We run seabed surveys from small ships and lose days to weather with towed gear. We need a self-propelled, battery-powered autonomous underwater survey vehicle, torpedo-shaped, that works alone for days.

1. Volume: 10 vehicles a year.
2. Endurance: 109 h at 2.5 knots on a mean draw of 330 W from a 30 V supply, with a tenth of the energy left.
3. Depth: 200 m in sea water. It also stands on deck in full sun.
4. Size: it lies in our cradles for the 533 mm (21 inch) class, which clear 540 mm. Length up to 6.8 m. Fittings on top may stand 400 mm above the hull.
5. Mass in air, ready to dive: 612 kg, on which deck handling was planned. Tell us of any excess.
6. Steering: it must answer the helm at very low speed, and go from full helm to full helm in 4 s.
7. Knocks: 500 N sideways or upward on the tail's rear edge, and 200 N sideways at the head of the aerial.
8. Payload: two sonar arrays, each 50 x 80 x 420 mm and 3.2 kg, and their electronics, 70 x 124 x 300 mm, 2.5 kg and 60 W, which must stay dry.
9. Navigation: an inertial unit, 160 mm across and 180 high, and a Doppler log, 200 across and 240 high, which looks down. They must keep their alignment to each other.
10. Hoisting: by ship's crane with 25 mm shackle pins, at 2 g.
11. Batteries: changed on deck, no unit over 35 kg.
12. Loss of power: it floats up by itself from any depth, and can be located for two days.
13. Cost: hull, frame and drives under 150,000 euros a vehicle, without instruments and cells. Dedicated tooling under 20,000 euros in all.
14. Maker: our own marine equipment workshop, with general machine tools and two fitters per vehicle. We have no laminating room.

The designer's answer:

## What four and a half days under water ask for

The mission takes 330 W x 109 h = 36.0 kWh. With a tenth left, the store must hold 40 kWh. Ninety-six cell blocks of 425 Wh give 40.8 kWh and weigh 96 x 2.78 = 267 kg. They set much of the length and of the mass.

The other cases are:

- **Depth:** 200 m of sea water presses with 2.0 MPa.
- **Knock on the tail:** 500 N at the duct's rear edge, 245 mm behind the steering pivots, gives 122 N m.
- **Hoisting at 2 g:** with the mass spread evenly, the 1.53 m tail overhang loads its joint with 115 kg/m x 19.6 x 1.53²/2 = 2.64 kN m.

## Choosing what stays dry

| Question | Chosen | Rejected, and why |
|---|---|---|
| Hull | Free-flooding fairings over a frame, with foam | A sealed aluminium tube with a 10 mm wall weighs about 180 kg between the first and last joint. Every battery change would break a large seal. |
| Batteries | Oil-filled plastic cases at sea pressure | In a dry box even the smallest wall, 137 x 187 mm, needs about 11 mm of aluminium at 150 MPa. |
| Steering | A ducted thruster that swivels on two axes | Fins lose their force at very low speed. |
| Helm drive | Linear actuators with self-locking screws | A rotary drive must hold 122 N m, or needs a brake. |
| Section joints | V-bands with two bolts | A circle of axial bolts takes longer, and each bolt needs room for a key. |
| Skin | Formed ASA sheet | Laminate needs moulds and a room that we don't have. |

Only two assemblies need dry housings that we make. The computer and power board sit in a sphere of 350 mm diameter with 6 mm walls; its membrane stress is 2.0 x 175/(2 x 6) = 29 MPa. The sonar electronics sit in a tube, 200 mm outside and 180 inside, at 2.0 x 100/10 = 20 MPa.

## Six sections and five bands

From the tail come a drive section, two battery sections of 950 mm, an energy and navigation section of 1,300, a payload section of 840 and the nose. In the four middle sections a bent tray, two side rails and a top spine join two rings. The spine's tongues bear in pockets of the rings, so the screws at its ends don't carry the lift in shear.

The V flanks slope at 30 degrees. A band bolt is drawn to 12 kN. Scatter and cold may leave 6.7 kN, which presses the rings together with 0.87 x 6,700/264 = 22 N/mm before friction. The 2.64 kN m opens the joint with 13 N/mm. Beside its key slot the band has 18 x 4 = 72 mm², which in cold-rolled strip of 240 MPa yields at about 17 kN. Scatter upward and 20 K of sun also reach 15 + 2.3 = 17 kN, so the band needs a wider strip, with the fairings cut back to clear it; a harder one would soften at the lug's weld.

Two lifting rails, 15 mm thick with 42 mm eyes, take the shackles. The inertial unit and the Doppler log share one 10 mm plate, which is meant to keep their alignment.

## Twelve packs that two people can lift

Eight cell blocks make a pack of 22.2 kg, and about 28 kg with case, lid and oil. A bladder in one end follows the sea's pressure and the cells' swelling. With cover, foam, leads and clamp bars off, a pack rises 177 mm, moves 16 mm aside and passes the spine. Packs lie low and most of the foam lies high, which keeps the vehicle upright.

## A tail that steers without fins

The thruster yaws in a ring, and the ring pitches in a fork, each by 15 degrees either way. With both axes hard over the duct stays within about 252 mm of the hull axis, inside the hull's 266.5.

**Propeller.** The motor gives 1.25 N m. Through 7:1 that is 8.75 N m before losses, about 8 at the shaft. At 342 rpm this is 8 x 35.8 = 286 W. Instruments and computer take about 118 W of the mean 330, which leaves some 210 W for the drives, so cruising has to need less than that rating.

**Helm.** The gear motor gives 0.6 N m on a Tr8 x 2 screw. At 30% efficiency that is 565 N. The shortest lever is 37 mm, so each axis has at least 21 N m, against an estimated need of 5. At 300 rpm the rod moves 10 mm/s, and the longer full stroke, 27.8 mm, takes 2.8 s.

**Knock.** 122 N m over 37 mm puts 3.3 kN into a rod. With both axes hard over, the far side of the duct's rim stands 292 mm behind the pivots, and the rod takes 500 x 292/37 = 3.9 kN. The double-row bearing behind the screw is rated for 4.9 kN. Each pivot pin takes half, about 2.0 kN with its share of the knock, and reaches 194 MPa at the root of its 8 mm journal, against a yield of 205. The M6 stud of the rod end sees as much: 3,900/20 = 195 MPa.

A spring-loaded compensator keeps the drives' oil above sea pressure: 175 N on 61 cm² is 29 kPa. Its stroke gives 210 cm³ each way for 2.5 L of oil.

## Making ten a year with little tooling

The cost aim decides the skin. Eight section fairings are cut flat and formed over one drum. Tail and nose need one mould each, since upper and lower halves share their outline and differ only in routed openings. It also decides the duct: hub, eight vanes and ring are sintered as one piece, with no mould. Vacuum-forming, sintering, spinning and laser-cutting are beyond general machine tools and must be ordered outside.

| Pieces | Material | Process |
|---|---|---|
| Tail and nose fairings | ASA, 5 mm | vacuum-formed, routed |
| Section fairings | ASA, 5 mm | cut flat, formed hot over a drum |
| Screw strips | ASA, 8 mm | laser-cut, bonded in |
| Joint rings, fork arms, corner blocks | 6061-T6 | milled or routed |
| Clamp shoes | 6061-T6 | V section, rolled in T4 and aged |
| Rails, middle spines | 6061-T6 | sawn bar, drilled in jigs |
| Nose deck, tail rails, lifting rails | 6061-T6 plate | laser-cut, drilled |
| Trays | 5052-H32, 3 mm | laser-cut, bent |
| Domes | 6061-T6 | spun soft, solution-treated and aged, faced |
| Motor and actuator housings | 6061-T6 | turned, milled |
| Bands, pivot pins, rods | stainless 316 | rolled or turned |
| Duct, propeller, mast | PA12 | sintered |
| Pack cases | ABS | folded and routed, bonded |
| Buoyancy | PVC foam, 0.25 kg/L | routed |

ASA grows about 3 mm a metre more than the frame in the sun, so the strips have slots for the fairing screws.

Motors, gearhead, bearings, seals, cells, connectors, instruments and the releasing magnet are bought. Zinc anodes protect the aluminium.

## Leads that leave with their units

Power and data trunks run from junction to junction along the middle, below the spines and foam. Every pack lead has a plug. At the tail, oil-filled hoses carry the wires to the three drives, with a plug at each end, so a drive can be changed as a unit. The motor's hose is 258 mm long, and full helm takes 240.

## Building and opening it

The fitters test pack cases empty, then load the cells and fill them with oil. They build the thruster, hang it in ring and fork, and add actuators, controller and compensator. Each middle section goes together from tray, rings, rails and spine; instruments go in before the spine, packs after it. The bands join the sections. Foam, fairings, mast and drop weight follow, and trim plates are set in a tank.

## Check against the brief

| Target | Verdict |
|---|---|
| 109 h at 330 W, a tenth left | Not shown: 40.8 kWh rated against 40.0 leaves 2% for cold and ageing; aged cells must be measured cold, and packs added in a longer hull if they fall short |
| 2.5 knots on that draw | To be tested |
| 200 m | Sphere and tube walls met: 29 and 20 MPa against a yield of 240, and buckling only at some 24 and 19 MPa of pressure; foam is rated for 300 m; seals to be tested |
| Full sun on deck | Slots met: 2 mm each way for about 1.5. Bladders not shown: swollen cells leave 35 cm³ for warm oil, whose growth must be worked out |
| Cradle clearance 540 mm | Met: 533 mm, and 536 over the heads of the band bolts; 538 if the skin is formed 0.5% large and hot |
| Length 6.8 m | Met: 6.10 m, about 6.15 with both axes hard over |
| 400 mm above the hull | Met: 355 mm |
| 612 kg | **Missed:** about 704 kg, 15% over |
| Helm at very low speed | To be tested |
| Full helm to full helm in 4 s | Met by calculation: 2.8 s |
| 500 N on the tail | To be tested: up to 3.9 kN in a rod, whose bearing is rated for 4.9, and close to 200 MPa in pivot pins and rod-end studs, which first need stronger steel |
| 200 N on the aerial | Up to 71 N m at the mast's foot, 58 MPa in its tongue. The foot stands on a spine 20 mm thick, so each of its two screws takes about 3.7 kN; bond and screws to be tested |
| Payload, kept dry | Room met: electronics 142 mm across corners, caps 150 mm inside; seals to be tested |
| Navigation alignment | One common plate; to be tested |
| Hoisting at 2 g, 25 mm pins | Eyes met at 42 mm; bands first need a wider strip, then joints to be load-tested, also with one bolt slack and for water caught in the hull |
| Pack under 35 kg | Met: about 28 kg |
| Floats up by itself | Not shown until weighed and trimmed: by estimate 7 kg at the surface, 1% of the mass, 5 at 200 m, and 6 more once the weight drops |
| Located for two days | 60 Wh allows 1.25 W, but the modem's full 10 W for only 6 h; its draw as a beacon must be measured |
| 150,000 and 20,000 euros | Not costed, quotes are needed; sheet fairings, shared moulds and sintered parts serve both |

Three thin margins stay open, and a fourth I don't accept. The mass follows from the cells and from a frame that must be hoisted, so the buyer must say whether deck handling can be planned again for 704 kg. The buoyancy reserve is small, so each vehicle is trimmed in a tank, where 4 kg of plates can come off, but only 1.4 of them without upsetting its pitch. In the worst knock the pivot pins come close to their yield, even without the notch at the journal's root, so they and the rod ends must change to a stronger steel before release.

The fourth is that the band joints depend on the right bolt torque, 16 N m. Too much would stretch the band, whose strip must be widened before release. A plain bolt left slack could come out and drop a section from the crane, since its wedge washers hold only under tension. So each band bolt has a nylon patch in its thread, which keeps it in even when slack; the V then still hooks over both flanges. The 16 N m come on top of the patch's drag, which the fitters read as the bolt runs in, and a joint that has been opened gets new bolts.

design.py (build123d, millimetres) builds the pieces and their assembly, and ends with product, the parts list, where each made piece names the folder of its shop programs. Its other words: bodies: what moves as one, the first standing still; joins: how the copies of a body hold; joints: a tree, each at 0 in the pose drawn; stops: copies that meet at the end of a range; loops: pins that close a linkage; couples: gears, screws, belts and cables; cables: drawn only; order: each copy with the way it comes from, and how far; show: about six seconds of the product at work; yearly: how many are made in a year; spec: the ratings, loads, sizes and flows of such a product; drives: what moves each axis; balances: it walks, flies, swims or balances; unit: two parts of one bought reducer or screw. Part 1 of 5:

FILE: design.py
"""Heavyweight autonomous underwater survey vehicle, 533 mm class, with a gimballed ducted thruster.

Six free-flooding sections are clamped together by V-bands. Hull coordinates: x from the duct's
rear edge to the nose, z up from the hull axis. Round pieces are built along their own z.
"""

import math
from functools import cache

from build123d import *


# ---------------------------------------------------------------- hull
HULL_R = 266.5
SKIN, SEAM = 5, 0.5  # fairing wall; half of the gap along the side seam
JOINTS = (1530, 2480, 3430, 4730, 5570)  # stations of the five bands
BAND_GAP = 19  # from a joint to the fairing's end
TAIL_ARCS = ((7500, 4.8), (2250, 21.2))  # radius of each arc of the outline, and the slope at its end
NOSE_ARCS = ((1000, 15), (430, 50), (145, 90))  # the blunt tip
TAIL_END = 257
SHORT, LONG, PAYLOAD = JOINTS[1] - JOINTS[0], JOINTS[3] - JOINTS[2], JOINTS[4] - JOINTS[3]
COVER_SCREWS = {SHORT: (3, 270), LONG: (4, 293), PAYLOAD: (3, 300)}  # count and pitch on each side
TAIL_SCREWS = [405 + 246 * k for k in range(5)]
NOSE_SCREWS = (5680, 5880)
SCREW_LINE = 0.9  # the cover screws stand at this share of the skin's radius
KEY_HOLE, KEY_SLOT, KEY_LENGTH, KEY_ANGLE = 13, 44, 16, 24.2  # openings through which the cover screws go in
STRIP_T, STRIP_IN, STRIP_SHORT = 8, 232, 56  # bonded screw strips inside the fairings
STRIP_SLOT = 10  # a fairing grows 3 mm a metre more than the frame in the sun
TAIL_STRIP = ((385, 22), (940, 29), (1500, 30))  # station and width
NOSE_STRIP = ((5600, 32), (5780, 32), (5950, 30))
FORK_NOTCH = (26, 26)  # length and height of the notch for a fork tip
VENT_X, VENT = 575, (60, 30)  # air vent on the tail cone
SHOULDER_HOLE, SHOULDER_D = (520, 116), 14  # a small hole in each shoulder of the tail cone, over its foam
SHORE_X, SHORE_Y, SHORE_OPENING = 980, -211, (110, 26)
TAIL_DRAIN = (1255, 160, 180, 24)  # station, offset, length, width
DRAIN = (-60, 55, 230, 30)  # from the section's middle, angle under the seam, length, width

# ---------------------------------------------------------------- section joints
RING_BORE_R, RING_HUB_R, RING_FLANGE_R, RING_T = 220, 249, 257.5, 25
FLANGE_TIP, FLANGE_SLOPE = 4.5, 30
RELIEF_R, RELIEF_ANGLE = 250, 14  # the flange stands back at the band's lugs
RING_SLOT, RING_HEAD_DEPTH = 3, 9
RING_BRIDGE, LEDGE_Z, SPINE_POCKET, POCKET_RELIEF = 202, 240, 8, 8  # the bore is flat under the spine, whose tongue bears up on a ledge
DOWEL_AT, DOWEL_L, DOWEL_PROUD = (166, 166), 24, 10
BAND_W, BAND_T, BAND_TURN, BAND_START, BAND_KNEE = 32, 4, 7.5, 12, 4
BAND_SLOT_W, BAND_SLOT_ANGLE = 14, 20  # 72 mm2 are left beside the slot, which yield at 17 kN
BAND_BOLT, BAND_WASHER = 8, (8.7, 13.5, 2)
SHOE_W, SHOE_BORE_R, SHOE_ROOT_R, SHOE_START = 30, 250.5, 258.5, 11.3  # it backs the band from knee to knee
SHOE_ANGLE = 180 - 2 * SHOE_START
LUG_L, LUG_T, LUG_R, LUG_GAP = 20, 14, 259.5, 4
LUG_BACK, KEY_WAY_R = LUG_GAP / 2 + LUG_L, LUG_R - BAND_SLOT_W / 2

# ---------------------------------------------------------------- frame
RAIL_W, RAIL_T, RAIL_Y = 40, 20, 238
RAIL_END = RING_T - RING_SLOT  # from a joint to the end of a rail
RAIL_TOP = RAIL_T / 2
SPINE_W, SPINE_H, SPINE_TOP, LIGHT_SPINE_H, SPINE_SCREW_Z = 30, 60, 254, 40, (231, 213)
SPINE_END, SPINE_SHOULDER = RING_T - SPINE_POCKET, RING_T + 0.5  # from a joint to the end and to the root of a tongue
COUNTERBORE = {8: (14, 9), 10: (18, 11)}  # the packs pass close under the spines
TRAY_T, TRAY_BEND, TRAY_HALF, TRAY_FLOOR, TRAY_SLANT, LOW_TRAY_TOP = 3, 4, 153.5, -205, 26, -130
TRAY_SCREWS, TRAY_PITCH = {SHORT: 6, LONG: 8}, 165  # through each flange into the side rail
TRAY_DRAIN_D, TRAY_DRAIN_Y, TRAY_DRAIN_PITCH, TRAY_WINDOW = 60, 77, 150, (100, -115)
CORNER_T, CORNER_LEG, CORNER_TIP, CORNER_BOLT, CORNER_SCREWS = 14, 52, 20, 17, (30, 44)
BAR_W, BAR_T, BAR_HALF, BAR_SCREW_Y, BAR_OFFSET, BAR_MOUNT_Y = 30, 12, 231, 225, 225, 88
FOAM_L, FOAM_PITCH, FOAM_PLAY = 209.5, 210, 0.5
CHANNEL_Y, CHANNEL_Z, CHANNEL_R = 156, 62, 20  # cable channel under the foam
BELLY_FOAM_SHORT, BELLY_FOAM_BOTTOM, BELLY_REBATE, BELLY_EASE, KEY_NOTCH = 80, -200, 20, 1, (24, 8)
NAV_FOAM_X, NAV_FOAM_L, NAV_FOAM_Y = 4530, 340, 85
KEEL_FOAM_X, KEEL_FOAM_L, KEEL_FOAM_W, KEEL_FOAM_GAP = 220, 320, 240, 6
TAIL_FOAM_X, TAIL_FOAM_BACK, TAIL_FOAM_W, TAIL_FOAM_TILT, TAIL_FOAM_NOTCH = (670, 1495), 163, 192, 53, 58
TRIM, TRIM_BOLT_Y, KEEL_BOLT_L = (100, 200, 5), 25, 45
# Station and number of plates, 0 to 6, of 0.7 kg in water: the middle stack sets the buoyancy, 7 kg in sea water, and the outer two the pitch
TRIM_STATIONS = ((JOINTS[0] + SHORT / 2, 1), (JOINTS[1] + SHORT / 2, 2), (5478, 3))

# ---------------------------------------------------------------- fittings on top
LIFT_RAIL_X = (1720, 4790)
LIFT_L, LIFT_H, LIFT_TIP, LIFT_T, LIFT_R = 630, 82, 17, 15, 38
LIFT_EYE, LIFT_EYE_D = (52, 44), 42
LIFT_SLOT = ((115, 41, 17), (372, 28, 6))  # the two ends: along, up, radius
LIFT_SCREWS = (18, 86, 240, 560)
BAIL_X, NOSE_BAIL, NOSE_BAIL_TILT = 2745, (5715, 246), 7
BAIL_HALF, BAIL_BASE, BAIL_APEX, BAIL_T, BAIL_R, BAIL_EDGE, BAIL_SCREW = 105, 12, 94, 15, 26, 4, 88
MAST_X, MAST_SEAT = 1420, 250
FOOT, FOOT_H, FOOT_SCREW = (134, 48), 19, 48  # its opening in the cover passes over the radome
TONGUE, TONGUE_H, TONGUE_BORE, TONGUE_BOND = (44, 14), 70, 8, 0.2  # the foot reaches up into the mast, for a pull of 200 N at its head
MAST_PIN, MAST_PIN_X, MAST_PIN_Z = (5, 16), 12, 35  # driven in from port
MAST_ROWS = ((0, 0, 64, 22), (291, -3, 50, 18), (308, -8, 84, 30), (319, -12, 124, 44))  # up from the foot, along, chord, width
MAST_BORE = 10
RADOME, RADOME_H, RADOME_WALL, RADOME_EDGE = (136, 50), 34, 5, 10
ANTENNA, ANTENNA_TAPE, TAPE_X = (110, 36, 22), (15, 24, 1), 28
MODEM_X, MODEM_SEAT, MODEM_UNDER, MODEM_BASE_D, MODEM_BASE_H, MODEM_SCREW = 935, 225, 180, 96, 91, 32
MODEM_COLLAR, MODEM_HEAD = (90, 14), (70, 78)
SWITCH_AT, SWITCH_D, SWITCH_H = (1468, -51), 32, 72
SWITCH_PLATE_T, SWITCH_PLATE_SCREW = 5, 24
DEPTH_X, DEPTH_SCREW, DEPTH_HOLE, DEPTH_SENSOR = 733, 20, 11, (60, 30, 22)  # the sensor under its two screws

# ---------------------------------------------------------------- tail frame
FRAME_X, FRAME_T, FRAME_R, FRAME_HALF, FRAME_EAR = 610, 15, 188, 160, 194
FRAME_FRONT = FRAME_X + FRAME_T
FRAME_RAIL_Y, FRAME_SPINE_Z, CAN_KEY_HOLE = 178, 174, 11
FORK_FOOT, FORK_FILLET, FORK_SCREW, FORK_DOWEL_Y, FORK_DOWEL = (16, 60), 4, (136, 22), (127, 145), (5, 20)
FRAME_WINDOW = ((-125, -24), (-62, -70), (62, -70), (125, -24))
FRAME_SIDE_WINDOW, FRAME_SIDE_D = ((112, 62), (92, -112)), 56
FRAME_ANODE = (-88, 8)
RAIL_GAP = 3  # between a curved rail and the skin
DEPTH_SEAT, SWITCH_SEAT = (200, 172), 200
TAIL_SPINE_TOP = ((FRAME_FRONT, 192), (690, DEPTH_SEAT[0]), (775, DEPTH_SEAT[0]), (880, MODEM_SEAT), (990, MODEM_SEAT), (1240, MAST_SEAT))
TAIL_SPINE_UNDER = ((FRAME_FRONT, 156), (690, DEPTH_SEAT[1]), (775, DEPTH_SEAT[1]), (880, MODEM_UNDER), (990, MODEM_UNDER), (1200, SWITCH_SEAT))
LEAD_NOTCH = (24, 20)  # open upward, so that mast and transducer lift off with their leads and plugs
RESERVE_X, RESERVE, RESERVE_SCREW, RESERVE_PORT = 1305, (110, 60, 45), 65, (16, -30)
INSERT_X, INSERT_R, INSERT_SLOT = (425, 605), (132, 171), (66, 36)
SHORE_Z, SHORE_PLATE_Y, SHORE_W, SHORE_SCREW, SHORE_LUG_Y = -123, -182, 60, 20, 200
BRACKET_T, BRACKET_BEND = 4, 5

# ---------------------------------------------------------------- gimbal
GIMBAL_X, STEER = 245, 15
GIMBAL_R, GIMBAL_BORE_R, GIMBAL_AFT, GIMBAL_FRONT, GIMBAL_FLAT = 86, 72, -26, 22, 84.5
GIMBAL_SCREW, GIMBAL_BUTTON = (71, 30), (75, 20)
PIN_HEAD, PIN_HEAD_H, PIN_THREAD, PIN_JOURNAL, PIN_SEAT = 16, 3.5, 11.4, 9.5, 81.5
FORK_IN, FORK_OUT = 87, 97
FORK_INNER = ((45, FORK_IN), (85, 98), (160, 112), (FRAME_X - GIMBAL_X, 120))
FORK_OUTER = ((38, FORK_OUT), (85, 113), (160, 139), (260, 152), (FRAME_X - GIMBAL_X, 152))
ARM_H, ARM_FOOT_T, ARM_GAP, ARM_HOOK, ARM_BEVEL = 40, 22, 48, 11, 30
FOOT_TOE, FOOT_W, FOOT_SIDE = 63.5, 74, 76  # the feet on the gimbal ring bear on both sides of their screws
ARM_INNER = ((GIMBAL_FRONT, 73.5), (54, 73.5), (74, 81), (150, 91))
ARM_OUTER = ((GIMBAL_FRONT, 85.5), (48, 85.5), (85, 96), (160, 108))
YAW_BALL, YAW_SLANT = (37, -53), 2  # rod end of the yaw actuator, and how it lies
PITCH_BALL, PITCH_SLANT = (42, -58), 5
YAW_FOOT, PITCH_FOOT, PITCH_RELIEF, YAW_SCREW = 10, 14, 2, (-55, 24)
CLEVIS_W, CLEVIS_SLOT, CLEVIS_CHEEKS = 14, 9.1, (6, 14)  # both ends of an actuator are pinned in double shear; the thick cheek has the thread
ROD_PIN, EYE_PIN = (6, 20, 5), (8, 30, 6)  # ISO 7379 shoulder screws: shoulder, its length, thread
ANCHOR_L, ANCHOR_H, ANCHOR_SCREW = 45, 24, 12

# ---------------------------------------------------------------- thruster
BALL_R, BALL_FRONT, BALL_FLAT, NECK_R = 70, 16, 69, 60
HUB_FRONT, HUB_AFT, HUB_WALL, HUB_SLOPE, CONE_AFT, HUB_SCREW_U = -52, -140, 8, 19.3, -112, -70
DUCT_AFT, DUCT_FRONT, DUCT_EDGE = -GIMBAL_X, -129, 2.5
DUCT_OUTSIDE, DUCT_INSIDE = (190, -150, 310), (170, -205, 230)  # radius and station of the crown or throat, radius of the arc
VANES, VANE_SKEW = 8, 8
VANE_ROWS = ((36, -72, 62, 7), (183, -146, 36, 6.5))  # radius, leading edge, chord, thickness
BLADES, BLADE_PITCH, BLADE_U = 3, 400, -196
BLADE_ROWS = ((9, 30, 14), (40, 46, 12), (80, 54, 9), (125, 46, 6), (152, 32, 4), (166, 16, 2.5))  # radius, chord, thickness
SPINNER_FRONT, SPINNER_TIP, SPINNER_R = -142, -222, (36, 9)
SPINNER_HOLLOW, SPINNER_BOSS, SPINNER_SCREW_U = (62, 12), 40, -208
FLANGE_SIDE, FLANGE_CORNER, FLANGE_SCREW_R, FLANGE_SCREW_ANGLES = 88, 16, 49, (38, 52)
GEAR_FLANGE, PLATE_AFT, PLATE_FRONT, MOTOR_FLANGE, MOTOR_FRONT = -32, -24, -14, -6, 56
GEAR_OD, GEAR_STEP, GEAR_NOSE_D, GEAR_NOSE, GEAR_WAIST_D = 64, -108, 54, -131, 26
GEARHEAD_D, GEARHEAD_AFT, GEARHEAD_FRONT, GEARHEAD_PCD, GEAR_RATIO = 52, -76, -22, 42, 7
OUTPUT_D, OUTPUT_END, KEY = 12, -96, 4
MOTOR_R, MOTOR_TOP_HALF, MOTOR_ROOM = 41, 21, 30
STATOR_D, STATOR_BORE, STATOR_AFT, STATOR_L, WINDING_H, ROTOR_BORE, AIR_GAP = 70, 51, -4, 18, 5, 40, 0.6
ROTOR_BEARINGS, INPUT_D, INPUT_END = (-19, 30), 8, -36
WELL_U, WELL_D, WELL_FLOOR, WELL_COVER, WELL_SCREW, MOTOR_PORT_Z = 30, 26, 20, (42, 44, 4), 16, 31
FLANGE_SEAL, WELL_SEAL = 74, 32
SHAFT_D, SHAFT_FRONT, SHAFT_SOCKET_D, SHAFT_BEARING, SHAFT_END = 15, -80, 22, -106, -172
DRIVE_PIN_U, DRIVE_PIN_D, DRIVE_PIN_L = -150, 6, 36
OIL_WAY_D, OIL_WAY_X, OIL_HOLE, OIL_PCD = 14, 22, 4.5, 59  # the oil's way past the gearhead
CARRIER_T, CARRIER_SPIGOT, CARRIER_PCD, RETAINER_T, SHAFT_SEAL = 8, 6.8, 43, 2, (26, 7)

# ---------------------------------------------------------------- steering actuator; stations from its rear pivot
ACT_L, ACT_STROKE, ACT_LEAD = 290, (-13, 17), 2
EYE_R, EYE_T, EYE_SLOT = 10, 9, (-5.6, 4.7)  # the slot takes the flange of the eye's bush too
BARREL_D, BARREL_BORE, BARREL_PCD = 52, 40, 46
CAP_BACK, BARREL_BACK, SPIGOT_L, WEB_BACK, WEB_FRONT, BARREL_FRONT, ACT_PORT = 16, 22, 9, 144, 156, 169, 37
THRUST_BEARING, THRUST_NUT, WEB_BORE = 3001, (12, 17, 4), 20.4  # two rows, angular contact: 4.9 kN either way; nut M12 x 1, flats, height
SERVO_D, SERVO_L, SERVO_ENCODER, SERVO_BOSS, SERVO_PCD, SERVO_SHAFT = 36, 84, 14, 22, 28, 20
TUBE_D, TUBE_BORE, TUBE_FLANGE, GUIDE_BACK, SEAL_BACK, TUBE_END, TUBE_PCD = 36, 22, 175, 231, 243, 249, 28
SCREW_COLLAR, SCREW_END, NUT_BACK, NUT_L = 173, 223, 188, 16  # at the inner stop the nut is 2 short of the collar
ROD_D, ROD_CUP_D, ROD_CUP_END, ROD_BORE_END, ROD_THREAD = 12, 18, 213, 240, 14
ROD_SEAL, ROD_RETAINER_T, STOP_WASHER = (20, 5), 3, (6.4, 18, 1.6)
ROD_TIP = TUBE_END + ROD_RETAINER_T - ACT_STROKE[0]
GUIDE_PIN, GUIDE_PIN_Z, GUIDE_PIN_R, GUIDE_WAY = (3, 8), 210, 13, (3.1, 13.5)
OIL_SLOT, OIL_SLOT_Y, ACT_BLEED = (15, 6), 12.3, 140  # oil way, bleed screw and socket all lie on top
ROD_EYE_D, ROD_EYE_T, ROD_BALL_D, ROD_BALL_W, ROD_STUD = 20, 6.75, 12.7, 9, 36  # ISO 12240-4 rod end M6

# ---------------------------------------------------------------- controller can and compensator
CAN_Z, CAN_D, CAN_BORE, CAN_L, CAN_END, CAN_PCD, CAN_CAP_T, CAN_SPIGOT = 80, 136, 112, 178, 14, 124, 12, 12
CAN_WINDOW, CAN_FEED, CAN_FILL, CAN_BLEED = 88, (-22, 22), -10, 46
CAN_PORTS = {"motor": (-15, 24), "supply": (15, 24), "yaw": (-15, -6), "pitch": (15, -6)}  # all in the cap, which carries the board
CHASSIS_T, CHASSIS_Y, CHASSIS_L, CHASSIS_TAB, CHASSIS_SCREW, STANDOFF_H = 2, -22, 132, (28, -45), (16, -37), 8
BOARD_T, BOARD_HOLE, BOARD_EDGE = 2, 3.2, 5
TAIL_BOARD, POWER_BOARD, PACK_BOARD = (120, 90), (170, 110), (240, 70)
TAIL_TERMINALS = {"motor": (-46, 0), "yaw": (-38, -39), "pitch": (-38, 34), "supply": (46, -22), "hall": (7, 23)}  # where the leads end on the boards
PACK_TERMINALS = {"minus": (-100, -18), "plus": (100, -18), "socket": (100, 16), "data": (34, -27), "taps": (-16, 8), "thermistors": (-70, 26)}
WIRE_HOLE, PHASE_PITCH, PAIR_PITCH = 2.15, 16, 7.8  # holes for soldered wires of 1.5 mm2
COMP_X, COMP_Z, COMP_D, COMP_BORE, COMP_PCD = 700, -160, 124, 92, 112
CUP_H, CUP_FLOOR, CUP_PORT, CUP_BLEED, CUP_FOOT_PCD = 80, 14, 24, 72, 64
HOOD_H, HOOD_FLANGE, HOOD_TOP, HOOD_VENT = 84, 8, 6, 12
HOOD_WALL, LEVEL_STEP, LEVEL_MARK = 5, 20, (1.5, 0.5)  # the piston's rim is read through the hood: filled to the middle ring, topped up at the lowest
DIAPHRAGM_T, PISTON_D, PISTON_Z, PISTON_H, PISTON_WALL, COMP_STROKE = 1, 84, 50, 65, 5, 35  # 210 cm3 each way, for 2.5 L of oil
SPRING_D, SPRING_WIRE, SPRING_COILS, SPRING_FREE = 72, 4.5, 9, 240  # 175 N on 61 cm2: 29 kPa at mid-stroke
SHELF_W, SHELF_END, SHELF_TOP, SHELF_SCREW = 90, 748, -116, (30, -130)

# ---------------------------------------------------------------- main electronics sphere
SPHERE_X, SPHERE_R, SPHERE_WALL, SPHERE_FLANGE_R, SPHERE_SCREW_R, SPHERE_SEAL = 1200, 175, 6, 202, 194, 361
DOME_FLANGE, SPHERE_VENT = 4, 201  # what is left of the flange once it is faced; the flat for the vacuum plug
EQUATOR_T, EQUATOR_BORE_R, EQUATOR_WEB, EQUATOR_FLAT, EQUATOR_BOSS = 30, 168, 5, 206, 132
SPHERE_Z = -RAIL_TOP - EQUATOR_T / 2
SPHERE_EAR, SPHERE_EAR_W, SPHERE_PORTS, SPHERE_WINDOW = (150, 177), 30, (-48, -16, 16, 48), (112, 70)
COMPUTER, COMPUTER_SCREW, SPACER_H = (96, 116, 70), (37, 43), 10
POWER_TERMINALS = [(s * 72, 0.7 * y) for s in (1, -1) for y in SPHERE_PORTS]
COMPUTER_TERMINAL, WATCH_TERMINAL, BATTERY_TERMINAL, KEY_TERMINAL = (0, 46), (60, 48), (60, -44), (42, 22)
LEAK_PROBE, SONAR_PROBE_Y = (12, 5), -66

# ---------------------------------------------------------------- battery pack
PACK_L, PACK_W, CASE_H, CASE_T, CASE_BEND, END_T, BLADDER_WALL_T, PACK_Y = 420, 150, 211, 6, 10, 8, 40, 77
PACK_LIFT, PACK_SHIFT = 177, 16  # up to the spine, then aside
BOND_LINE, RIM_BOND = 0.3, 0.1  # beside the end walls; beside the rim, to which the legs are clamped while the bond sets
RIM_T, RIM_SPIGOT, RIM_GAP, RIM_W, RIM_CORNER = 11, 7, 0.5, 18, 9  # the rim rests on the milled walls, clear of the folded shell's edges
RIM_SEAL, RIM_SCREW, INSERT_D, INSERT_L = 13, 5, 5, 8  # from its outer edge to the O-ring and to the screws
WALL_TOP = CASE_H - RIM_T - RIM_SPIGOT
LID_T, LID_PAD, LID_POCKET = 6, 3, 214
HOLD_DOWN, HOLD_DOWN_X = (108, 21, 12), 157  # two rubber bars under the lid, squeezed by a tenth
LID_PITCH, LID_SIDE_SCREWS = 76, 6
PACK_PORT_X, PACK_EYE_X, PLUG_SLANTS = 135, 175, (135, 40)
PACK_VENT, PACK_BUTTON, STUD_ROOM = (-90, 46), (205, 28), (6, 3)  # the relief valve's port lies in the roof of the board's pocket; the anode outside the seal
BLADDER_Z, BLADDER_D, BLADDER_DEPTH, BLADDER_T, BLADDER_BEAD = 100, 110, 38, 1.5, 116
BLADDER_FILL, BLADDER_FOLD = 11, 32  # as filled: 94 cm3 are left to go inward, for cold and depth, and 315 outward, where the cells' swelling takes 280
BLADDER_COVER_D, BLADDER_PCD, BLADDER_COVER_T, BLADDER_RECESS, BLADDER_VENT, BLADDER_SEAT = 144, 132, 12, 9, 16, 7.5
BLADDER_WAY, BLADDER_WAY_DEPTH = 6, 34  # from the top of its bore to the room over the cells
CELLS, CELL, CELL_CHAMFER = 8, (184.5, 32.5, 183), CASE_BEND  # four side by side in each half of the case
CELL_TERMINAL, CELL_TERMINAL_AT = (12, 10, 2), (30, 8)
CELL_PLAY, PAD_T, PAD_L, PAD_H = 0.2, 2.5, 350, 181  # the rows have 8 mm of room in all, and swell by 4.1

# ---------------------------------------------------------------- navigation, payload and nose
NAV_BACK, NAV_L, NAV_T, NAV_SCREW = 4355, 260, 10, 100
NAV_X = NAV_BACK + NAV_L / 2
INS_D, INS_H, INS_FOOT, INS_FOOT_T = 160, 180, 71, 8
INS_GAP, INS_WAY = 10, 220  # the spine is cut back over the unit, which slides out to port
INS_ROOF = RAIL_TOP + NAV_T + INS_H + INS_GAP
DVL_D, DVL_BODY_D, DVL_H, DVL_SCREW_R, DVL_WINDOW = 200, 160, 240, 90, 220
SONAR_BACK, SONAR_L, SONAR_Z, SONAR_D, SONAR_BORE, SONAR_SEAT_D, SONAR_PCD = 4985, 420, -40, 200, 180, 181, 190
SONAR_CAP_T, SONAR_BOSS, SONAR_ROOM, SONAR_PORT, SONAR_VENT, CAGE_SCREW = 15, (160, 10), (150, 20), 22, 60, 42
SADDLE_T, SADDLE_R, SADDLE_HALF, SADDLE_BOTTOM, SADDLE_TOP = 20, 118, 216, -122, 30
ARRAY, ARRAY_AT, ARRAY_SCREW, ARRAY_HOLE, SADDLE_ANODE = (50, 80), (187, -70), 28, 26, (150, 20)
DECK_BAR_W, POST_X, POST_W, NOSE_FOAM = 64, 5850, 40, (5890, 6070)
DROP_X, DROP_D, DROP_H, DROP_RIM, RELEASE_D, RELEASE_H, RELEASE_SCREW = 5730, 110, 90, 5, 70, 125, 24
PROBE_AT, DECK_ANODE = (5730, 110), (5730, -110)

# ---------------------------------------------------------------- standard parts
SHOULDER_SCREWS = {6: (10, 4.5, 3, 9.5, 3.9, 2.4), 8: (13, 5.5, 4, 11, 4.6, 2.6)}  # head, its height, key, thread's length, neck, its length
BLEED_M, BLEED_L, BLEED_SEAT = 4, 5, 9  # sealing screw, and its spot face
PITCH = {3: 0.5, 4: 0.7, 5: 0.8, 6: 1, 8: 1.25, 10: 1.5}
CLEAR = {3: 3.4, 4: 4.5, 5: 5.5, 6: 6.6, 8: 9, 10: 11}
CAP_HEAD = {3: (5.5, 3, 2.5), 4: (7, 4, 3), 5: (8.5, 5, 4), 6: (10, 6, 5), 8: (13, 8, 6), 10: (16, 10, 8)}  # diameter, height, key
BUTTON_HEAD = {3: (5.7, 1.65, 2), 4: (7.6, 2.2, 2.5), 5: (9.5, 2.75, 3), 6: (10.5, 3.3, 4)}
BEARINGS = {6001: (12, 17.1, 28, 8), 6002: (15, 20.4, 32, 9), 3001: (12, 17.1, 28, 12)}  # bore, inner ring, outside, width
SEAL_GROOVE = {2: (2.7, 1.5), 3: (4, 2.3)}  # O-ring cord: groove width and depth
SOCKET_M, SOCKET_STUB, SOCKET_HEX, SOCKET_H, PLUG_D, PLUG_L = 16, 9, 8, 26, 24, 50  # wet-mate bulkhead connector M16 x 1.5
PLUG_SEAT, ELBOW_H, ELBOW_L, SHORE_STUB = 12, 24, 42, 14
MICRO_M, MICRO_STUB, MICRO_HEX, MICRO_NOSE, MICRO_H = 10, 6, 4, 12, 14  # its small size, M10 x 1
MICRO_D, MICRO_SEAT, MICRO_END, MICRO_ELBOW, OIL_BORE = 16, 6, 38, (25, 0, 19), 3
BARB_L, BARB_D = 25, 6
EYE_BOLT, EYE_COLLAR = (13, 36, 20), (20, 3)  # DIN 580 M8: shank, ring outside and inside; collar
JUNCTION, JUNCTION_EAR, JUNCTION_SEAT = (30, 156, 36), 6, 5
POWER_Y, DATA_Y, PACK_LEAD_Y = -16, 16, 48  # the power junctions pass both trunks on
PACK_PORTS, DATA_PORTS = (-PACK_LEAD_Y, POWER_Y, DATA_Y, PACK_LEAD_Y), (-64, -32, 0, 32, 64)  # release, log, inertial unit, sonar, probe
ANODE_D, ANODE_H, ANODE_SEAT, TOOTHED_T, BUTTON, MOTOR_BUTTON = 50, 14, 7, 0.7, (16, 8), (0, -20)
WASHER, COVER_SCREW_L = (6.4, 12, 1.6), 18  # ISO 7089 M6
FIT, PILOT_FIT = 0.04, 0.1  # comes off a spigot or journal, and off a large pilot
LEAD = 0.5  # lead-in chamfer

ACROSS = Location(Plane.YZ)  # a piece's z along the hull, its x to port, its y up
FLIP = Rot(180, 0, 0)
TURN = Rot(0, 0, 180)
HERE = Pos()
UP = (Align.CENTER, Align.CENTER, Align.MIN)
DOWN = (Align.CENTER, Align.CENTER, Align.MAX)
SIDES = (1, -1)
X, Y, Z = Vector(1, 0, 0), Vector(0, 1, 0), Vector(0, 0, 1)


# ================================================================ helpers
def sin(angle):
    return math.sin(math.radians(angle))


def cos(angle):
    return math.cos(math.radians(angle))


def tan(angle):
    return math.tan(math.radians(angle))


def facing(point, way):
    """A place whose z points that way."""
    return Location(Plane(point, z_dir=way))


def ring_at(x, way):
    """The place of a joint ring whose section lies that way (1 or -1) from its joint."""
    return Pos(x, 0, 0) * (ACROSS if way > 0 else TURN * ACROSS)


def ring_of(diameter, count, z=0, start=0):
    """Points on a pitch circle."""
    return [(diameter / 2 * cos(start + 360 * k / count), diameter / 2 * sin(start + 360 * k / count), z) for k in range(count)]


def row_of(count, pitch):
    return [(k - (count - 1) / 2) * pitch for k in range(count)]


def corners_of(x, y, z=0):
    return [(a * x, b * y, z) for a in SIDES for b in SIDES]


def outline(*points, plane=Plane.XY):
    """A polygon. A third number rounds that corner, or chamfers it if it is negative."""
    with BuildSketch() as sketch:
        with BuildLine():
            Polyline(*[p[:2] for p in points], close=True)
        make_face()
        for x, y, size in (p for p in points if len(p) == 3):
            corner = sketch.vertices().sort_by_distance((x, y, 0))[0]
            fillet(corner, size) if size > 0 else chamfer(corner, -size)
    face = sketch.face()
    return plane * (face if face.normal_at().Z > 0 else -face)


def half_section(*points):
    """The section of a turned piece, as (diameter, z) or (diameter, z, chamfer)."""
    return outline(*[(p[0] / 2, p[1], *[-c for c in p[2:]]) for p in points], plane=Plane.XZ)


def spigot_groove(diameter, root, middle, cord):
    """The four points of an O-ring groove in a spigot's section, with z rising."""
    half = SEAL_GROOVE[cord][0] / 2
    return (diameter, middle - half), (root, middle - half), (root, middle + half), (diameter, middle + half)


def face_groove(bore, cord, plane):
    """The outline of a face groove for the O-ring bore x cord."""
    with BuildSketch(plane) as sketch:
        Circle((bore + cord + SEAL_GROOVE[cord][0]) / 2)
        Circle((bore + cord - SEAL_GROOVE[cord][0]) / 2, mode=Mode.SUBTRACT)
    return sketch.sketch


def drilled(diameter, depth):
    """A hole down from each current location."""
    Cylinder(diameter / 2, depth, align=DOWN, mode=Mode.SUBTRACT)


def keyway(width, reach, back, front):
    """A groove along a bore, out to this far along +x."""
    with Locations((0, 0, back)):
        Box(reach, width, front - back, align=(Align.MIN, Align.CENTER, Align.MIN), mode=Mode.SUBTRACT)


def tapped(size, depth, pitch=None):
    """A blind thread down from each current location, with the tap drill's run-on."""
    pitch = pitch or PITCH[size]
    drilled(size, depth)
    drilled(round(size - pitch, 1), depth + 2.5 * pitch)


def pin_seat(pin, width):
    """For a shoulder screw, down from each current location: reamed through the near cheek and into the far one, and tapped from there on."""
    d, length, thread = pin
    core, run_on = d - 0.3, length + 1.1
    drilled(d, length + 1)
    drilled(core, run_on)
    drilled(thread, width)
    with Locations(lift(-run_on) * FLIP):
        Cone(core / 2, 0, 0.3 * core, align=UP, mode=Mode.SUBTRACT)


def skin_arcs(end):
    """Centre, radius and the two slopes of each arc of the "tail" or "nose" outline, from its joint outward."""
    arcs, way, x = (TAIL_ARCS, -1, JOINTS[0] - BAND_GAP) if end == "tail" else (NOSE_ARCS, 1, JOINTS[-1] + BAND_GAP)
    r, start = HULL_R, 0
    for radius, slope in arcs:
        if slope == 90:  # the last arc closes on the axis
            radius = r / cos(start)
        centre = (x - way * radius * sin(start), r - radius * cos(start))
        yield centre, radius, way * start, way * slope
        x, r, start = centre[0] + way * radius * sin(slope), centre[1] + radius * cos(slope), slope


def skin_r(x, inset=0):
    """Radius of the skin at a station, or of a surface that far inside it."""
    if JOINTS[0] - BAND_GAP <= x <= JOINTS[-1] + BAND_GAP:
        return HULL_R - inset
    for (cx, cr), radius, _, last in skin_arcs("tail" if x < JOINTS[0] else "nose"):
        if abs(x - cx) <= (radius - inset) * abs(sin(last)):
            break
    return cr + math.sqrt((radius - inset) ** 2 - (x - cx) ** 2)


def skin_face(end, inset=0):
    """The half outline of the tail or nose in the XY plane, from its joint to its end."""
    with BuildSketch() as sketch:
        with BuildLine():
            for (cx, cr), radius, first, last in skin_arcs(end):
                if end == "tail" and abs(last) == TAIL_ARCS[-1][1]:
                    last = math.degrees(math.asin((TAIL_END - cx) / (radius - inset)))
                arc = ThreePointArc(*[(cx + (radius - inset) * sin(a), cr + (radius - inset) * cos(a)) for a in (first, (first + last) / 2, last)])
                if first == 0:
                    root = arc @ 0
            tip = arc @ 1
            Polyline(tip, *([(tip.X, 0)] if end == "tail" else []), (root.X, 0), root)
        make_face()
    face = sketch.face()
    return face if face.normal_at().Z > 0 else -face


def screw_y(x):
    return round(SCREW_LINE * skin_r(x))


def cone_r(u):
    """Radius of the coupling body's cone, on which the stator hub sits."""
    return NECK_R - (HUB_FRONT - u) * tan(HUB_SLOPE)


def foil(chord, thickness, plane):
    """A symmetric foil section about its mid-chord, nose toward +x, with a blunt trailing edge."""
    with BuildSketch(plane) as sketch:
        with BuildLine():
            side = [(-0.5, 0.14), (-0.2, 0.4), (0.15, 0.5), (0.42, 0.32)]
            points = [(a * chord, b * thickness) for a, b in side]
            curve = Spline(*points, (chord / 2, 0), *[(x, -y) for x, y in reversed(points)])
            Line(curve @ 1, curve @ 0)
        make_face()
    return sketch.sketch


def bent_angle(corner, first, second, thickness, bend, plane):
    """The section of an angle bent from sheet: its outer corner, and the signed lengths of its legs along x and y."""
    x, y = corner
    inner = (x + math.copysign(thickness, first), y + math.copysign(thickness, second))
    return outline((x, y, bend + thickness), (x + first, y), (x + first, inner[1]), (*inner, bend), (inner[0], y + second), (x, y + second), plane=plane)


def board_holes(size):
    return corners_of(size[0] / 2 - BOARD_EDGE, size[1] / 2 - BOARD_EDGE)


# Patterns that two or more pieces share
UNIT_SCREWS = ring_of(2 * FLANGE_SCREW_R, 4, start=FLANGE_SCREW_ANGLES[0])
MOUNT_SCREWS = ring_of(2 * FLANGE_SCREW_R, 4, start=FLANGE_SCREW_ANGLES[1])
LID_HOLES = [(x, s * (PACK_W / 2 - RIM_SCREW)) for s in SIDES for x in row_of(LID_SIDE_SCREWS, LID_PITCH)] + [(s * (PACK_L / 2 - RIM_SCREW), 0) for s in SIDES]
DOME_SCREWS = ring_of(2 * SPHERE_SCREW_R, 8, start=22.5)
YAW_PIVOT = (YAW_BALL[0] + ACT_L * cos(YAW_SLANT), YAW_BALL[1] - ACT_L * sin(YAW_SLANT))
PITCH_PIVOT = (PITCH_BALL[0] + ACT_L * cos(PITCH_SLANT), PITCH_BALL[1] - ACT_L * sin(PITCH_SLANT))
SADDLES = (SONAR_BACK - SADDLE_T / 2, SONAR_BACK + SONAR_L + SADDLE_T / 2)
PACK_BAYS = [x + SHORT / 2 for x in JOINTS[:3]]  # the middle of each group of four packs
NOSE_BAIL_AT = Pos(NOSE_BAIL[0], 0, NOSE_BAIL[1]) * Rot(0, NOSE_BAIL_TILT, 0)


def hub_screws(depth):
    """The radial screws of the stator hub, square to its cone, that far outside the coupling's cone."""
    seat = Pos(cone_r(HUB_SCREW_U), 0, HUB_SCREW_U) * Rot(0, 90 + HUB_SLOPE, 0) * Pos(0, 0, depth)
    return [Rot(0, 0, 360 * k / VANES) * seat for k in range(VANES)]


# ================================================================ fairings
def window(x, angle, length, width, corner):
    """Two sections for an opening with radial walls; the angle is measured up from the port seam."""
    sections = []
    for r in (HULL_R - 50, HULL_R + 5):
        with BuildSketch(Plane((x, r * cos(angle), r * sin(angle)), (1, 0, 0), (0, cos(angle), sin(angle)))) as sketch:
            RectangleRounded(length, 2 * r * math.tan(width / 2 / HULL_R), corner)
        sections.append(sketch.sketch)
    return sections


def section_fairing(length, *openings):
    """Half a cylinder about the section's middle."""
    seam = math.degrees(SEAM / HULL_R)
    with BuildPart() as fairing:
        with BuildSketch(Plane.XY.rotated((seam, 0, 0))):
            with Locations((0, HULL_R - SKIN / 2)):
                Rectangle(length - 2 * BAND_GAP, SKIN)
        revolve(axis=Axis.X, revolution_arc=180 - 2 * seam)
        keyways = [(x, angle, KEY_HOLE, KEY_SLOT, 6) for x in row_of(*COVER_SCREWS[length]) for angle in (KEY_ANGLE, 180 - KEY_ANGLE)]
        for opening in (*keyways, *openings):
            loft(window(*opening), ruled=True, mode=Mode.SUBTRACT)
    return fairing.part


def drains():
    x, angle, length, width = DRAIN
    return [(x, a, length, width, 12) for a in (angle, 180 - angle)]


def make_aft_cover():
    return section_fairing(SHORT, (LIFT_RAIL_X[0] + LIFT_L / 2 - PACK_BAYS[0], 90, LIFT_L + 6, LIFT_T + 4, 3))


def make_bail_cover():
    return section_fairing(SHORT, (BAIL_X - PACK_BAYS[1], 90, 2 * BAIL_HALF + 6, BAIL_T + 4, 3))


def make_battery_belly():
    return section_fairing(SHORT, *drains())


def make_energy_cover():
    return section_fairing(LONG)


def make_energy_belly():
    return section_fairing(LONG, (NAV_X - JOINTS[2] - LONG / 2, 90, DVL_WINDOW, DVL_WINDOW, 20))  # window of the Doppler log


def make_payload_cover():
    return section_fairing(PAYLOAD, (LIFT_RAIL_X[1] + LIFT_L / 2 - JOINTS[3] - PAYLOAD / 2, 90, LIFT_L + 6, LIFT_T + 4, 3))


def make_payload_belly():
    return section_fairing(PAYLOAD, *drains())  # drains


@cache
def formed_half(end):
    """Half of the tail or nose skin, with the openings for its cover screws."""
    with BuildPart() as shell:
        with BuildSketch():
            add(skin_face(end))
            add(skin_face(end, SKIN), mode=Mode.SUBTRACT)
        revolve(axis=Axis.X)
        split(bisect_by=Plane.XY.offset(SEAM))
        with BuildSketch():
            with Locations(*[(x, s * screw_y(x)) for x in (TAIL_SCREWS if end == "tail" else NOSE_SCREWS) for s in SIDES]):
                SlotOverall(KEY_LENGTH, KEY_HOLE)  # long, since a formed shell holds its length to 0.5% only
        extrude(amount=HULL_R, mode=Mode.SUBTRACT)
        if end == "tail":
            with Locations((TAIL_END, 0, 0)):
                Box(2 * FORK_NOTCH[0], 2 * HULL_R, FORK_NOTCH[1], mode=Mode.SUBTRACT)
    return shell.part


def make_tail_cover():
    with BuildPart() as cover:
        add(formed_half("tail"))
        with BuildSketch():
            with Locations((VENT_X, 0)):
                SlotOverall(*VENT)
            with Locations(*[(DEPTH_X + s * DEPTH_SCREW, 0) for s in SIDES]):
                Circle(DEPTH_HOLE / 2)
            with Locations(*[(SHOULDER_HOLE[0], s * SHOULDER_HOLE[1]) for s in SIDES]):
                Circle(SHOULDER_D / 2)
            with Locations((MODEM_X, 0)):
                Circle(MODEM_BASE_D / 2 + 1.5)
            with Locations((MAST_X, 0)):
                SlotOverall(FOOT[0] + 4, FOOT[1] + 4)
            with Locations(SWITCH_AT):
                Circle(SWITCH_D / 2 + 1.5)
        extrude(amount=2 * HULL_R, mode=Mode.SUBTRACT)
    return cover.part


def make_tail_belly():
    with BuildPart() as belly:
        add(formed_half("tail"))
        with BuildSketch():
            with Locations((SHORE_X, -SHORE_Y)):
                SlotOverall(*SHORE_OPENING)
            with Locations(*[(TAIL_DRAIN[0], s * TAIL_DRAIN[1]) for s in SIDES]):
                SlotOverall(*TAIL_DRAIN[2:])
        extrude(amount=2 * HULL_R, mode=Mode.SUBTRACT)
    return belly.part


def make_nose_cover():
    with BuildPart() as cover:
        add(formed_half("nose"))
        with BuildSketch():
            with Locations((NOSE_BAIL[0] + 2, 0)):
                RectangleRounded(2 * BAIL_HALF + 8, BAIL_T + 6, 4.5)
        extrude(amount=2 * HULL_R, mode=Mode.SUBTRACT)
    return cover.part


def make_nose_belly():
    with BuildPart() as belly:
        add(formed_half("nose"))
        with Locations((DROP_X, 0, HULL_R)):
            drilled(DROP_D + 16, HULL_R)  # the drop weight's way out
    return belly.part


def strip_edge(x):
    """Where a screw strip's upper edge meets the inside of the skin."""
    return math.sqrt(skin_r(x, SKIN) ** 2 - (RAIL_TOP + STRIP_T) ** 2)


def straight_strip(length):
    with BuildPart() as strip:
        with BuildSketch():
            with Locations((0, (strip_edge(JOINTS[1]) + STRIP_IN) / 2)):
                Rectangle(length - STRIP_SHORT, strip_edge(JOINTS[1]) - STRIP_IN)
            with Locations(*[(x, screw_y(JOINTS[1])) for x in row_of(*COVER_SCREWS[length])]):
                SlotOverall(STRIP_SLOT, CLEAR[6], mode=Mode.SUBTRACT)
        extrude(amount=STRIP_T / 2, both=True)
    return strip.part


def curved_strip(rows, screws):
    first, last = rows[0][0], rows[-1][0]
    with BuildPart() as strip:
        with BuildSketch():
            with BuildLine():
                edge = Spline(*[(x, strip_edge(x) - 0.05) for x in (first + (last - first) * k / 16 for k in range(17))])
                inner = ThreePointArc(*[(x, strip_edge(x) - width) for x, width in rows])
                Line(edge @ 0, inner @ 0)
                Line(edge @ 1, inner @ 1)
            make_face()
            with Locations(*[(x, screw_y(x)) for x in screws]):
                SlotOverall(STRIP_SLOT, CLEAR[6], mode=Mode.SUBTRACT)
        extrude(amount=STRIP_T / 2, both=True)
    return strip.part


def make_short_strip():
    return straight_strip(SHORT)


def make_long_strip():
    return straight_strip(LONG)


def make_payload_strip():
    return straight_strip(PAYLOAD)


def make_tail_strip():
    return curved_strip(TAIL_STRIP, TAIL_SCREWS)


def make_nose_strip():
    return curved_strip(NOSE_STRIP, NOSE_SCREWS)


def make_foam_block():
    """Closed-cell buoyancy foam; one shape serves both sides."""
    inner = SPINE_W / 2 + FOAM_PLAY
    with BuildPart() as block:
        with BuildSketch():
            Circle(HULL_R - SKIN - FOAM_PLAY)
            add(outline((inner, CHANNEL_Z), (CHANNEL_Y, CHANNEL_Z, CHANNEL_R), (CHANNEL_Y, RAIL_TOP), (BAR_HALF, RAIL_TOP), (BAR_HALF, HULL_R), (inner, HULL_R)), mode=Mode.INTERSECT)
        extrude(amount=FOAM_L / 2, both=True)
    return block.part


BELLY_CORNER = (TRAY_HALF + TRAY_T + 1, RAIL_TOP + STRIP_T + FOAM_PLAY)


def belly_foam(length):
    """Fills the room between a battery tray and the lower fairing; drawn upside down, like that fairing."""
    (x, y), r, top, floor = BELLY_CORNER, HULL_R - SKIN - 0.05, -BELLY_FOAM_BOTTOM, screw_y(JOINTS[1]) - KEY_NOTCH[1]
    rim = [(math.sqrt(r ** 2 - y ** 2) - BELLY_EASE, y), (floor, math.sqrt(r ** 2 - floor ** 2)), (math.sqrt(r ** 2 - top ** 2), top)]
    with BuildPart() as block:
        with BuildSketch():
            with BuildLine():
                Polyline(rim[-1], (x, top), (x, y + BELLY_REBATE), (x + BELLY_REBATE, y + BELLY_REBATE), (x + BELLY_REBATE, y), rim[0])  # rebated for the tray's slant
                RadiusArc(*rim[:2], -r)  # eased toward the seam, clear of the glue at the screw strip
                RadiusArc(*rim[1:], -r)
            make_face()
        extrude(amount=(length - BELLY_FOAM_SHORT) / 2, both=True)
        with Locations(*[(floor, 0, z) for z in row_of(*COVER_SCREWS[length])]):
            Box(HULL_R, HULL_R, KEY_NOTCH[0], align=(Align.MIN, Align.MIN, Align.CENTER), mode=Mode.SUBTRACT)  # the way for a cover screw and its key
    return block.part


def make_belly_foam():
    return belly_foam(SHORT)


def make_long_belly_foam():
    return belly_foam(LONG)


def make_keel_foam():
    """Bonded into each battery belly on both sides of its trim plates, with a gap through which the tray drains."""
    with BuildPart() as block:
        with BuildSketch():
            Circle(HULL_R - SKIN - 0.05)
            with Locations((0, TRAY_T + KEEL_FOAM_GAP - TRAY_FLOOR)):
                Rectangle(KEEL_FOAM_W, HULL_R, align=(Align.CENTER, Align.MIN), mode=Mode.INTERSECT)
        extrude(amount=KEEL_FOAM_L / 2, both=True)
    return block.part


def make_navigation_foam():
    """Bonded into the cover, beside the inertial unit."""
    with BuildPart() as block:
        with BuildSketch():
            Circle(HULL_R - SKIN - 0.05)
            with Locations((NAV_FOAM_Y, CHANNEL_Z)):
                Rectangle(BAR_HALF - NAV_FOAM_Y, HULL_R, align=Align.MIN, mode=Mode.INTERSECT)
        extrude(amount=NAV_FOAM_L / 2, both=True)
    return block.part


def make_tail_foam():
    """Bonded into a shoulder of the tail cover, over the sphere. Its notches let the cover screws in, on whichever side it lies."""
    first, last = TAIL_FOAM_X
    with BuildPart() as foam:
        revolve(skin_face("tail", SKIN + 0.1), Axis.X)
        with BuildSketch(Plane.XY.offset(TAIL_FOAM_BACK)):
            with Locations(((first + last) / 2, 0)):
                Rectangle(last - first, TAIL_FOAM_W)
            with Locations(*[(x, s * TAIL_FOAM_W / 2) for x in TAIL_SCREWS if x > first for s in SIDES]):
                SlotOverall(2 * TAIL_FOAM_NOTCH, KEY_NOTCH[0], rotation=90, mode=Mode.SUBTRACT)
        extrude(amount=HULL_R, mode=Mode.INTERSECT)
    return foam.part


def make_tail_insert():
    """Foam lining of the tail cone, hollow for the swing of the steering gear."""
    (first, last), (small, large) = INSERT_X, INSERT_R
    with BuildPart() as insert:
        with BuildSketch(Plane.XZ):
            with BuildLine():
                skin = ThreePointArc(*[(skin_r(x, SKIN + 0.1), x - first) for x in (first, (first + last) / 2, last)])
                Polyline(skin @ 1, (large, last - first), (small, 0), skin @ 0)
            make_face()
        revolve(axis=Axis.Z)
        split(bisect_by=Plane((0, RAIL_TOP + STRIP_T, 0), z_dir=(0, 1, 0)))
        with Locations((0, 0, last - first)):
            Box(INSERT_SLOT[1], 2 * HULL_R, 2 * INSERT_SLOT[0], mode=Mode.SUBTRACT)  # lets air and water through
    return insert.part


def make_nose_foam():
    first, last = NOSE_FOAM
    with BuildPart() as foam:
        revolve(Plane.ZX * Pos(-first, 0) * skin_face("nose", SKIN + 0.1), Axis.Z)
        with Locations((0, RAIL_TOP + STRIP_T, 0)):
            Box(2 * HULL_R, HULL_R, last - first, align=(Align.CENTER, Align.MIN, Align.MIN), mode=Mode.INTERSECT)
    return foam.part


# ================================================================ section joints
def flange_t(r):
    return FLANGE_TIP + (RING_FLANGE_R - r) * tan(FLANGE_SLOPE)


RAIL_SCREWS, SPINE_SCREWS = [(s * RAIL_Y, 0) for s in SIDES], [(0, z) for z in SPINE_SCREW_Z]
BLOCK_SCREWS = [(s * (TRAY_HALF - CORNER_BOLT), TRAY_FLOOR + CORNER_BOLT) for s in SIDES]
RING_SCREWS = RAIL_SCREWS + SPINE_SCREWS + BLOCK_SCREWS

def make_joint_ring():
    """The joint face lies on z = 0; two rings meet face to face, each with its dowel in the other's hole."""
    touch = (RELIEF_R * cos(RELIEF_ANGLE), RELIEF_R * sin(RELIEF_ANGLE))
    far = (touch[0] - (HULL_R - touch[1]) * tan(RELIEF_ANGLE), HULL_R)
    with BuildPart() as ring:
        revolve(half_section((0, 0), (2 * RING_FLANGE_R, 0), (2 * RING_FLANGE_R, FLANGE_TIP), (2 * RING_HUB_R, flange_t(RING_HUB_R)),
                             (2 * RING_HUB_R, RING_T), (0, RING_T)), Axis.Z)
        with BuildSketch() as bore:
            Circle(RING_BORE_R)
            with Locations((0, RING_BRIDGE)):
                Rectangle(2 * HULL_R, HULL_R, align=(Align.CENTER, Align.MIN), mode=Mode.SUBTRACT)
            fillet(bore.vertices().group_by(Axis.Y)[-1], 20)
        extrude(amount=RING_T, mode=Mode.SUBTRACT)
        with BuildSketch():
            with BuildLine():
                for s in SIDES:
                    ThreePointArc((s * touch[0], -touch[1]), (s * RELIEF_R, 0), (s * touch[0], touch[1]))
                    Polyline((touch[0], s * touch[1]), (far[0], s * far[1]), (-far[0], s * far[1]), (-touch[0], s * touch[1]))
            make_face()
        extrude(amount=RING_T, both=True, mode=Mode.INTERSECT)
        with BuildSketch(Plane.XY.offset(RAIL_END)):
            Rectangle(2 * HULL_R, RAIL_T + 0.2)
        extrude(amount=RING_SLOT, mode=Mode.SUBTRACT)
        with BuildSketch(Plane.XY.offset(SPINE_END)):
            with Locations((0, LEDGE_Z + 0.05)):
                Rectangle(SPINE_W + 0.2, SPINE_H, align=(Align.CENTER, Align.MAX))
                SlotOverall(SPINE_W + 2 * POCKET_RELIEF, POCKET_RELIEF, align=(Align.CENTER, Align.MAX))  # lets the tongue's square corners in
        extrude(amount=SPINE_POCKET, mode=Mode.SUBTRACT)
        with Locations(*[Pos(*p) * FLIP for p in RING_SCREWS]):
            drilled(CLEAR[8], RING_T)
            drilled(14, RING_HEAD_DEPTH)
        with Locations(Pos(*DOWEL_AT) * FLIP):
            drilled(8, RING_T)
        with Locations(Pos(-DOWEL_AT[0], DOWEL_AT[1]) * FLIP):
            drilled(8.3, RING_T)
    return ring.part


SHOE_SECTION = [(HULL_R - BAND_T, -SHOE_W / 2), (HULL_R - BAND_T, SHOE_W / 2), (SHOE_BORE_R, SHOE_W / 2), (SHOE_BORE_R, flange_t(SHOE_BORE_R)),
                (SHOE_ROOT_R, flange_t(SHOE_ROOT_R)), (SHOE_ROOT_R, -flange_t(SHOE_ROOT_R)), (SHOE_BORE_R, -flange_t(SHOE_BORE_R)), (SHOE_BORE_R, -SHOE_W / 2)]


def make_clamp_shoe():
    """The band presses this V over both flanges, and so draws the rings together. It is laid in with PTFE paste."""
    with BuildPart() as shoe:
        revolve(outline(*SHOE_SECTION, plane=Plane.XZ), Axis.Z, SHOE_ANGLE)
        with Locations(Rot(0, 0, -SHOE_START) * Pos(-KEY_WAY_R, 0)):
            Box(HULL_R, 2 * HULL_R, BAND_SLOT_W, align=(Align.MAX, Align.CENTER, Align.CENTER), mode=Mode.SUBTRACT)  # the bolt's way in
    return shoe.part


def band_side(r, offset, knee):
    """The inner or outer edge of a half band's section: it wraps the shoe, then runs straight to each lug."""
    x, y, reach = r * cos(BAND_START), r * sin(BAND_START), LUG_R + offset
    corner = (reach, y - (reach - x) / tan(BAND_START))
    with BuildLine() as side:
        ThreePointArc((x, y), (0, r), (-x, y))
        for s in SIDES:
            FilletPolyline((s * x, y), (s * corner[0], corner[1]), (s * reach, LUG_BACK), radius=knee)
    return side.line


def make_band():
    """Half a band. Its ends lie in line with the bolts, which it therefore doesn't bend; the slot lets the key reach the bolt."""
    half = BAND_T / 2
    with BuildPart() as band:
        with BuildSketch():
            with BuildLine():
                add([band_side(HULL_R - BAND_T, -half, BAND_KNEE), band_side(HULL_R, half, BAND_KNEE + BAND_T)])
                for s in SIDES:
                    Line((s * (LUG_R - half), LUG_BACK), (s * (LUG_R + half), LUG_BACK))
            make_face()
        extrude(amount=BAND_W / 2, both=True)
        end = 180 - BAND_SLOT_ANGLE
        with BuildSketch(Plane((HULL_R * cos(end), HULL_R * sin(end), 0), (-sin(end), cos(end), 0), (cos(end), sin(end), 0))):
            SlotOverall(4 * LUG_L, BAND_SLOT_W, align=(Align.MIN, Align.CENTER))
        extrude(amount=LUG_L, both=True, mode=Mode.SUBTRACT)
    return band.part


def band_lug(hole):
    with BuildPart() as lug:
        Box(LUG_T, BAND_W, LUG_L, align=DOWN)
        drilled(hole, LUG_L)
    return lug.part


def make_plain_lug():
    return band_lug(CLEAR[BAND_BOLT])


def make_tapped_lug():
    return band_lug(BAND_BOLT)


# ================================================================ rails, trays and lifting points
def rail_end_thread():
    tapped(8, 20)


def flange_screws(length):
    return row_of(TRAY_SCREWS.get(length, 0), TRAY_PITCH)


def side_rail(length, stations):
    """About the section's middle; stations: where cross members are screwed on."""
    half = length / 2 - RAIL_END
    with BuildPart() as rail:
        with Locations((0, RAIL_Y, 0)):
            Box(2 * half, RAIL_W, RAIL_T)
        with Locations(*[facing((s * half, RAIL_Y, 0), (s, 0, 0)) for s in SIDES]):
            rail_end_thread()
        with Locations(*[(x, screw_y(JOINTS[1]), RAIL_TOP) for x in row_of(*COVER_SCREWS[length])], *[(x, BAR_SCREW_Y, RAIL_TOP) for x in (*stations, *flange_screws(length))]):
            drilled(6, RAIL_T)
    return rail.part


def make_short_rail():
    return side_rail(SHORT, (-BAR_OFFSET, BAR_OFFSET))


def make_long_rail():
    stations = [x for s in SIDES for x in (PACK_BAYS[2] + s * BAR_OFFSET, NAV_X + s * NAV_SCREW)]
    return side_rail(LONG, [x - JOINTS[2] - LONG / 2 for x in stations])


def make_payload_rail():
    return side_rail(PAYLOAD, [x - JOINTS[3] - PAYLOAD / 2 for x in SADDLES])


def spine_end_threads(length):
    with Locations(*[facing((s * (length / 2 - SPINE_END), 0, z), (s, 0, 0)) for s in SIDES for z in SPINE_SCREW_Z]):
        rail_end_thread()


def spine(section, stations, screw=8):
    """The top beam of a section that is hoisted, about its middle. Its tongues lift the rings; the screws only keep them in."""
    first, last = JOINTS[section], JOINTS[section + 1]
    length, under = last - first, SPINE_TOP - SPINE_H
    with BuildPart() as beam:
        with Locations((0, 0, under)):
            Box(length - 2 * SPINE_SHOULDER, SPINE_W, SPINE_H, align=UP)
            Box(length - 2 * SPINE_END, SPINE_W, LEDGE_Z - under, align=UP)
        spine_end_threads(length)
        with Locations(*[Pos(x - (first + last) / 2, 0, under) * FLIP for x in stations]):
            drilled(CLEAR[screw], SPINE_H)
            drilled(*COUNTERBORE[screw])
    return beam.part


def make_aft_spine():
    return spine(0, [LIFT_RAIL_X[0] + x for x in LIFT_SCREWS])


def make_bail_spine():
    return spine(1, [BAIL_X + s * BAIL_SCREW for s in SIDES], 10)


def make_energy_spine():
    with BuildPart() as beam:
        with Locations((0, 0, LEDGE_Z)):
            Box(LONG - 2 * SPINE_END, SPINE_W, LIGHT_SPINE_H, align=DOWN)
        with Locations((NAV_X - JOINTS[2] - LONG / 2, 0, INS_ROOF)):
            Box(INS_WAY, SPINE_W, LIGHT_SPINE_H, align=DOWN, mode=Mode.SUBTRACT)
        spine_end_threads(LONG)
    return beam.part


def make_payload_spine():
    return spine(3, [LIFT_RAIL_X[1] + x for x in LIFT_SCREWS])


CORNER_PLACES = [Pos(s * TRAY_HALF, TRAY_FLOOR, RING_T) * Rot(0, 0, 90 * (s > 0)) for s in SIDES]  # in a joint ring's coordinates


def corner_screws(depth):
    """The screws of a corner block, that far outside its two faces."""
    return [facing(at, way) for a in CORNER_SCREWS for at, way in (((a, -depth, CORNER_T / 2), (0, -1, 0)), ((-depth, a, CORNER_T / 2), (-1, 0, 0)))]
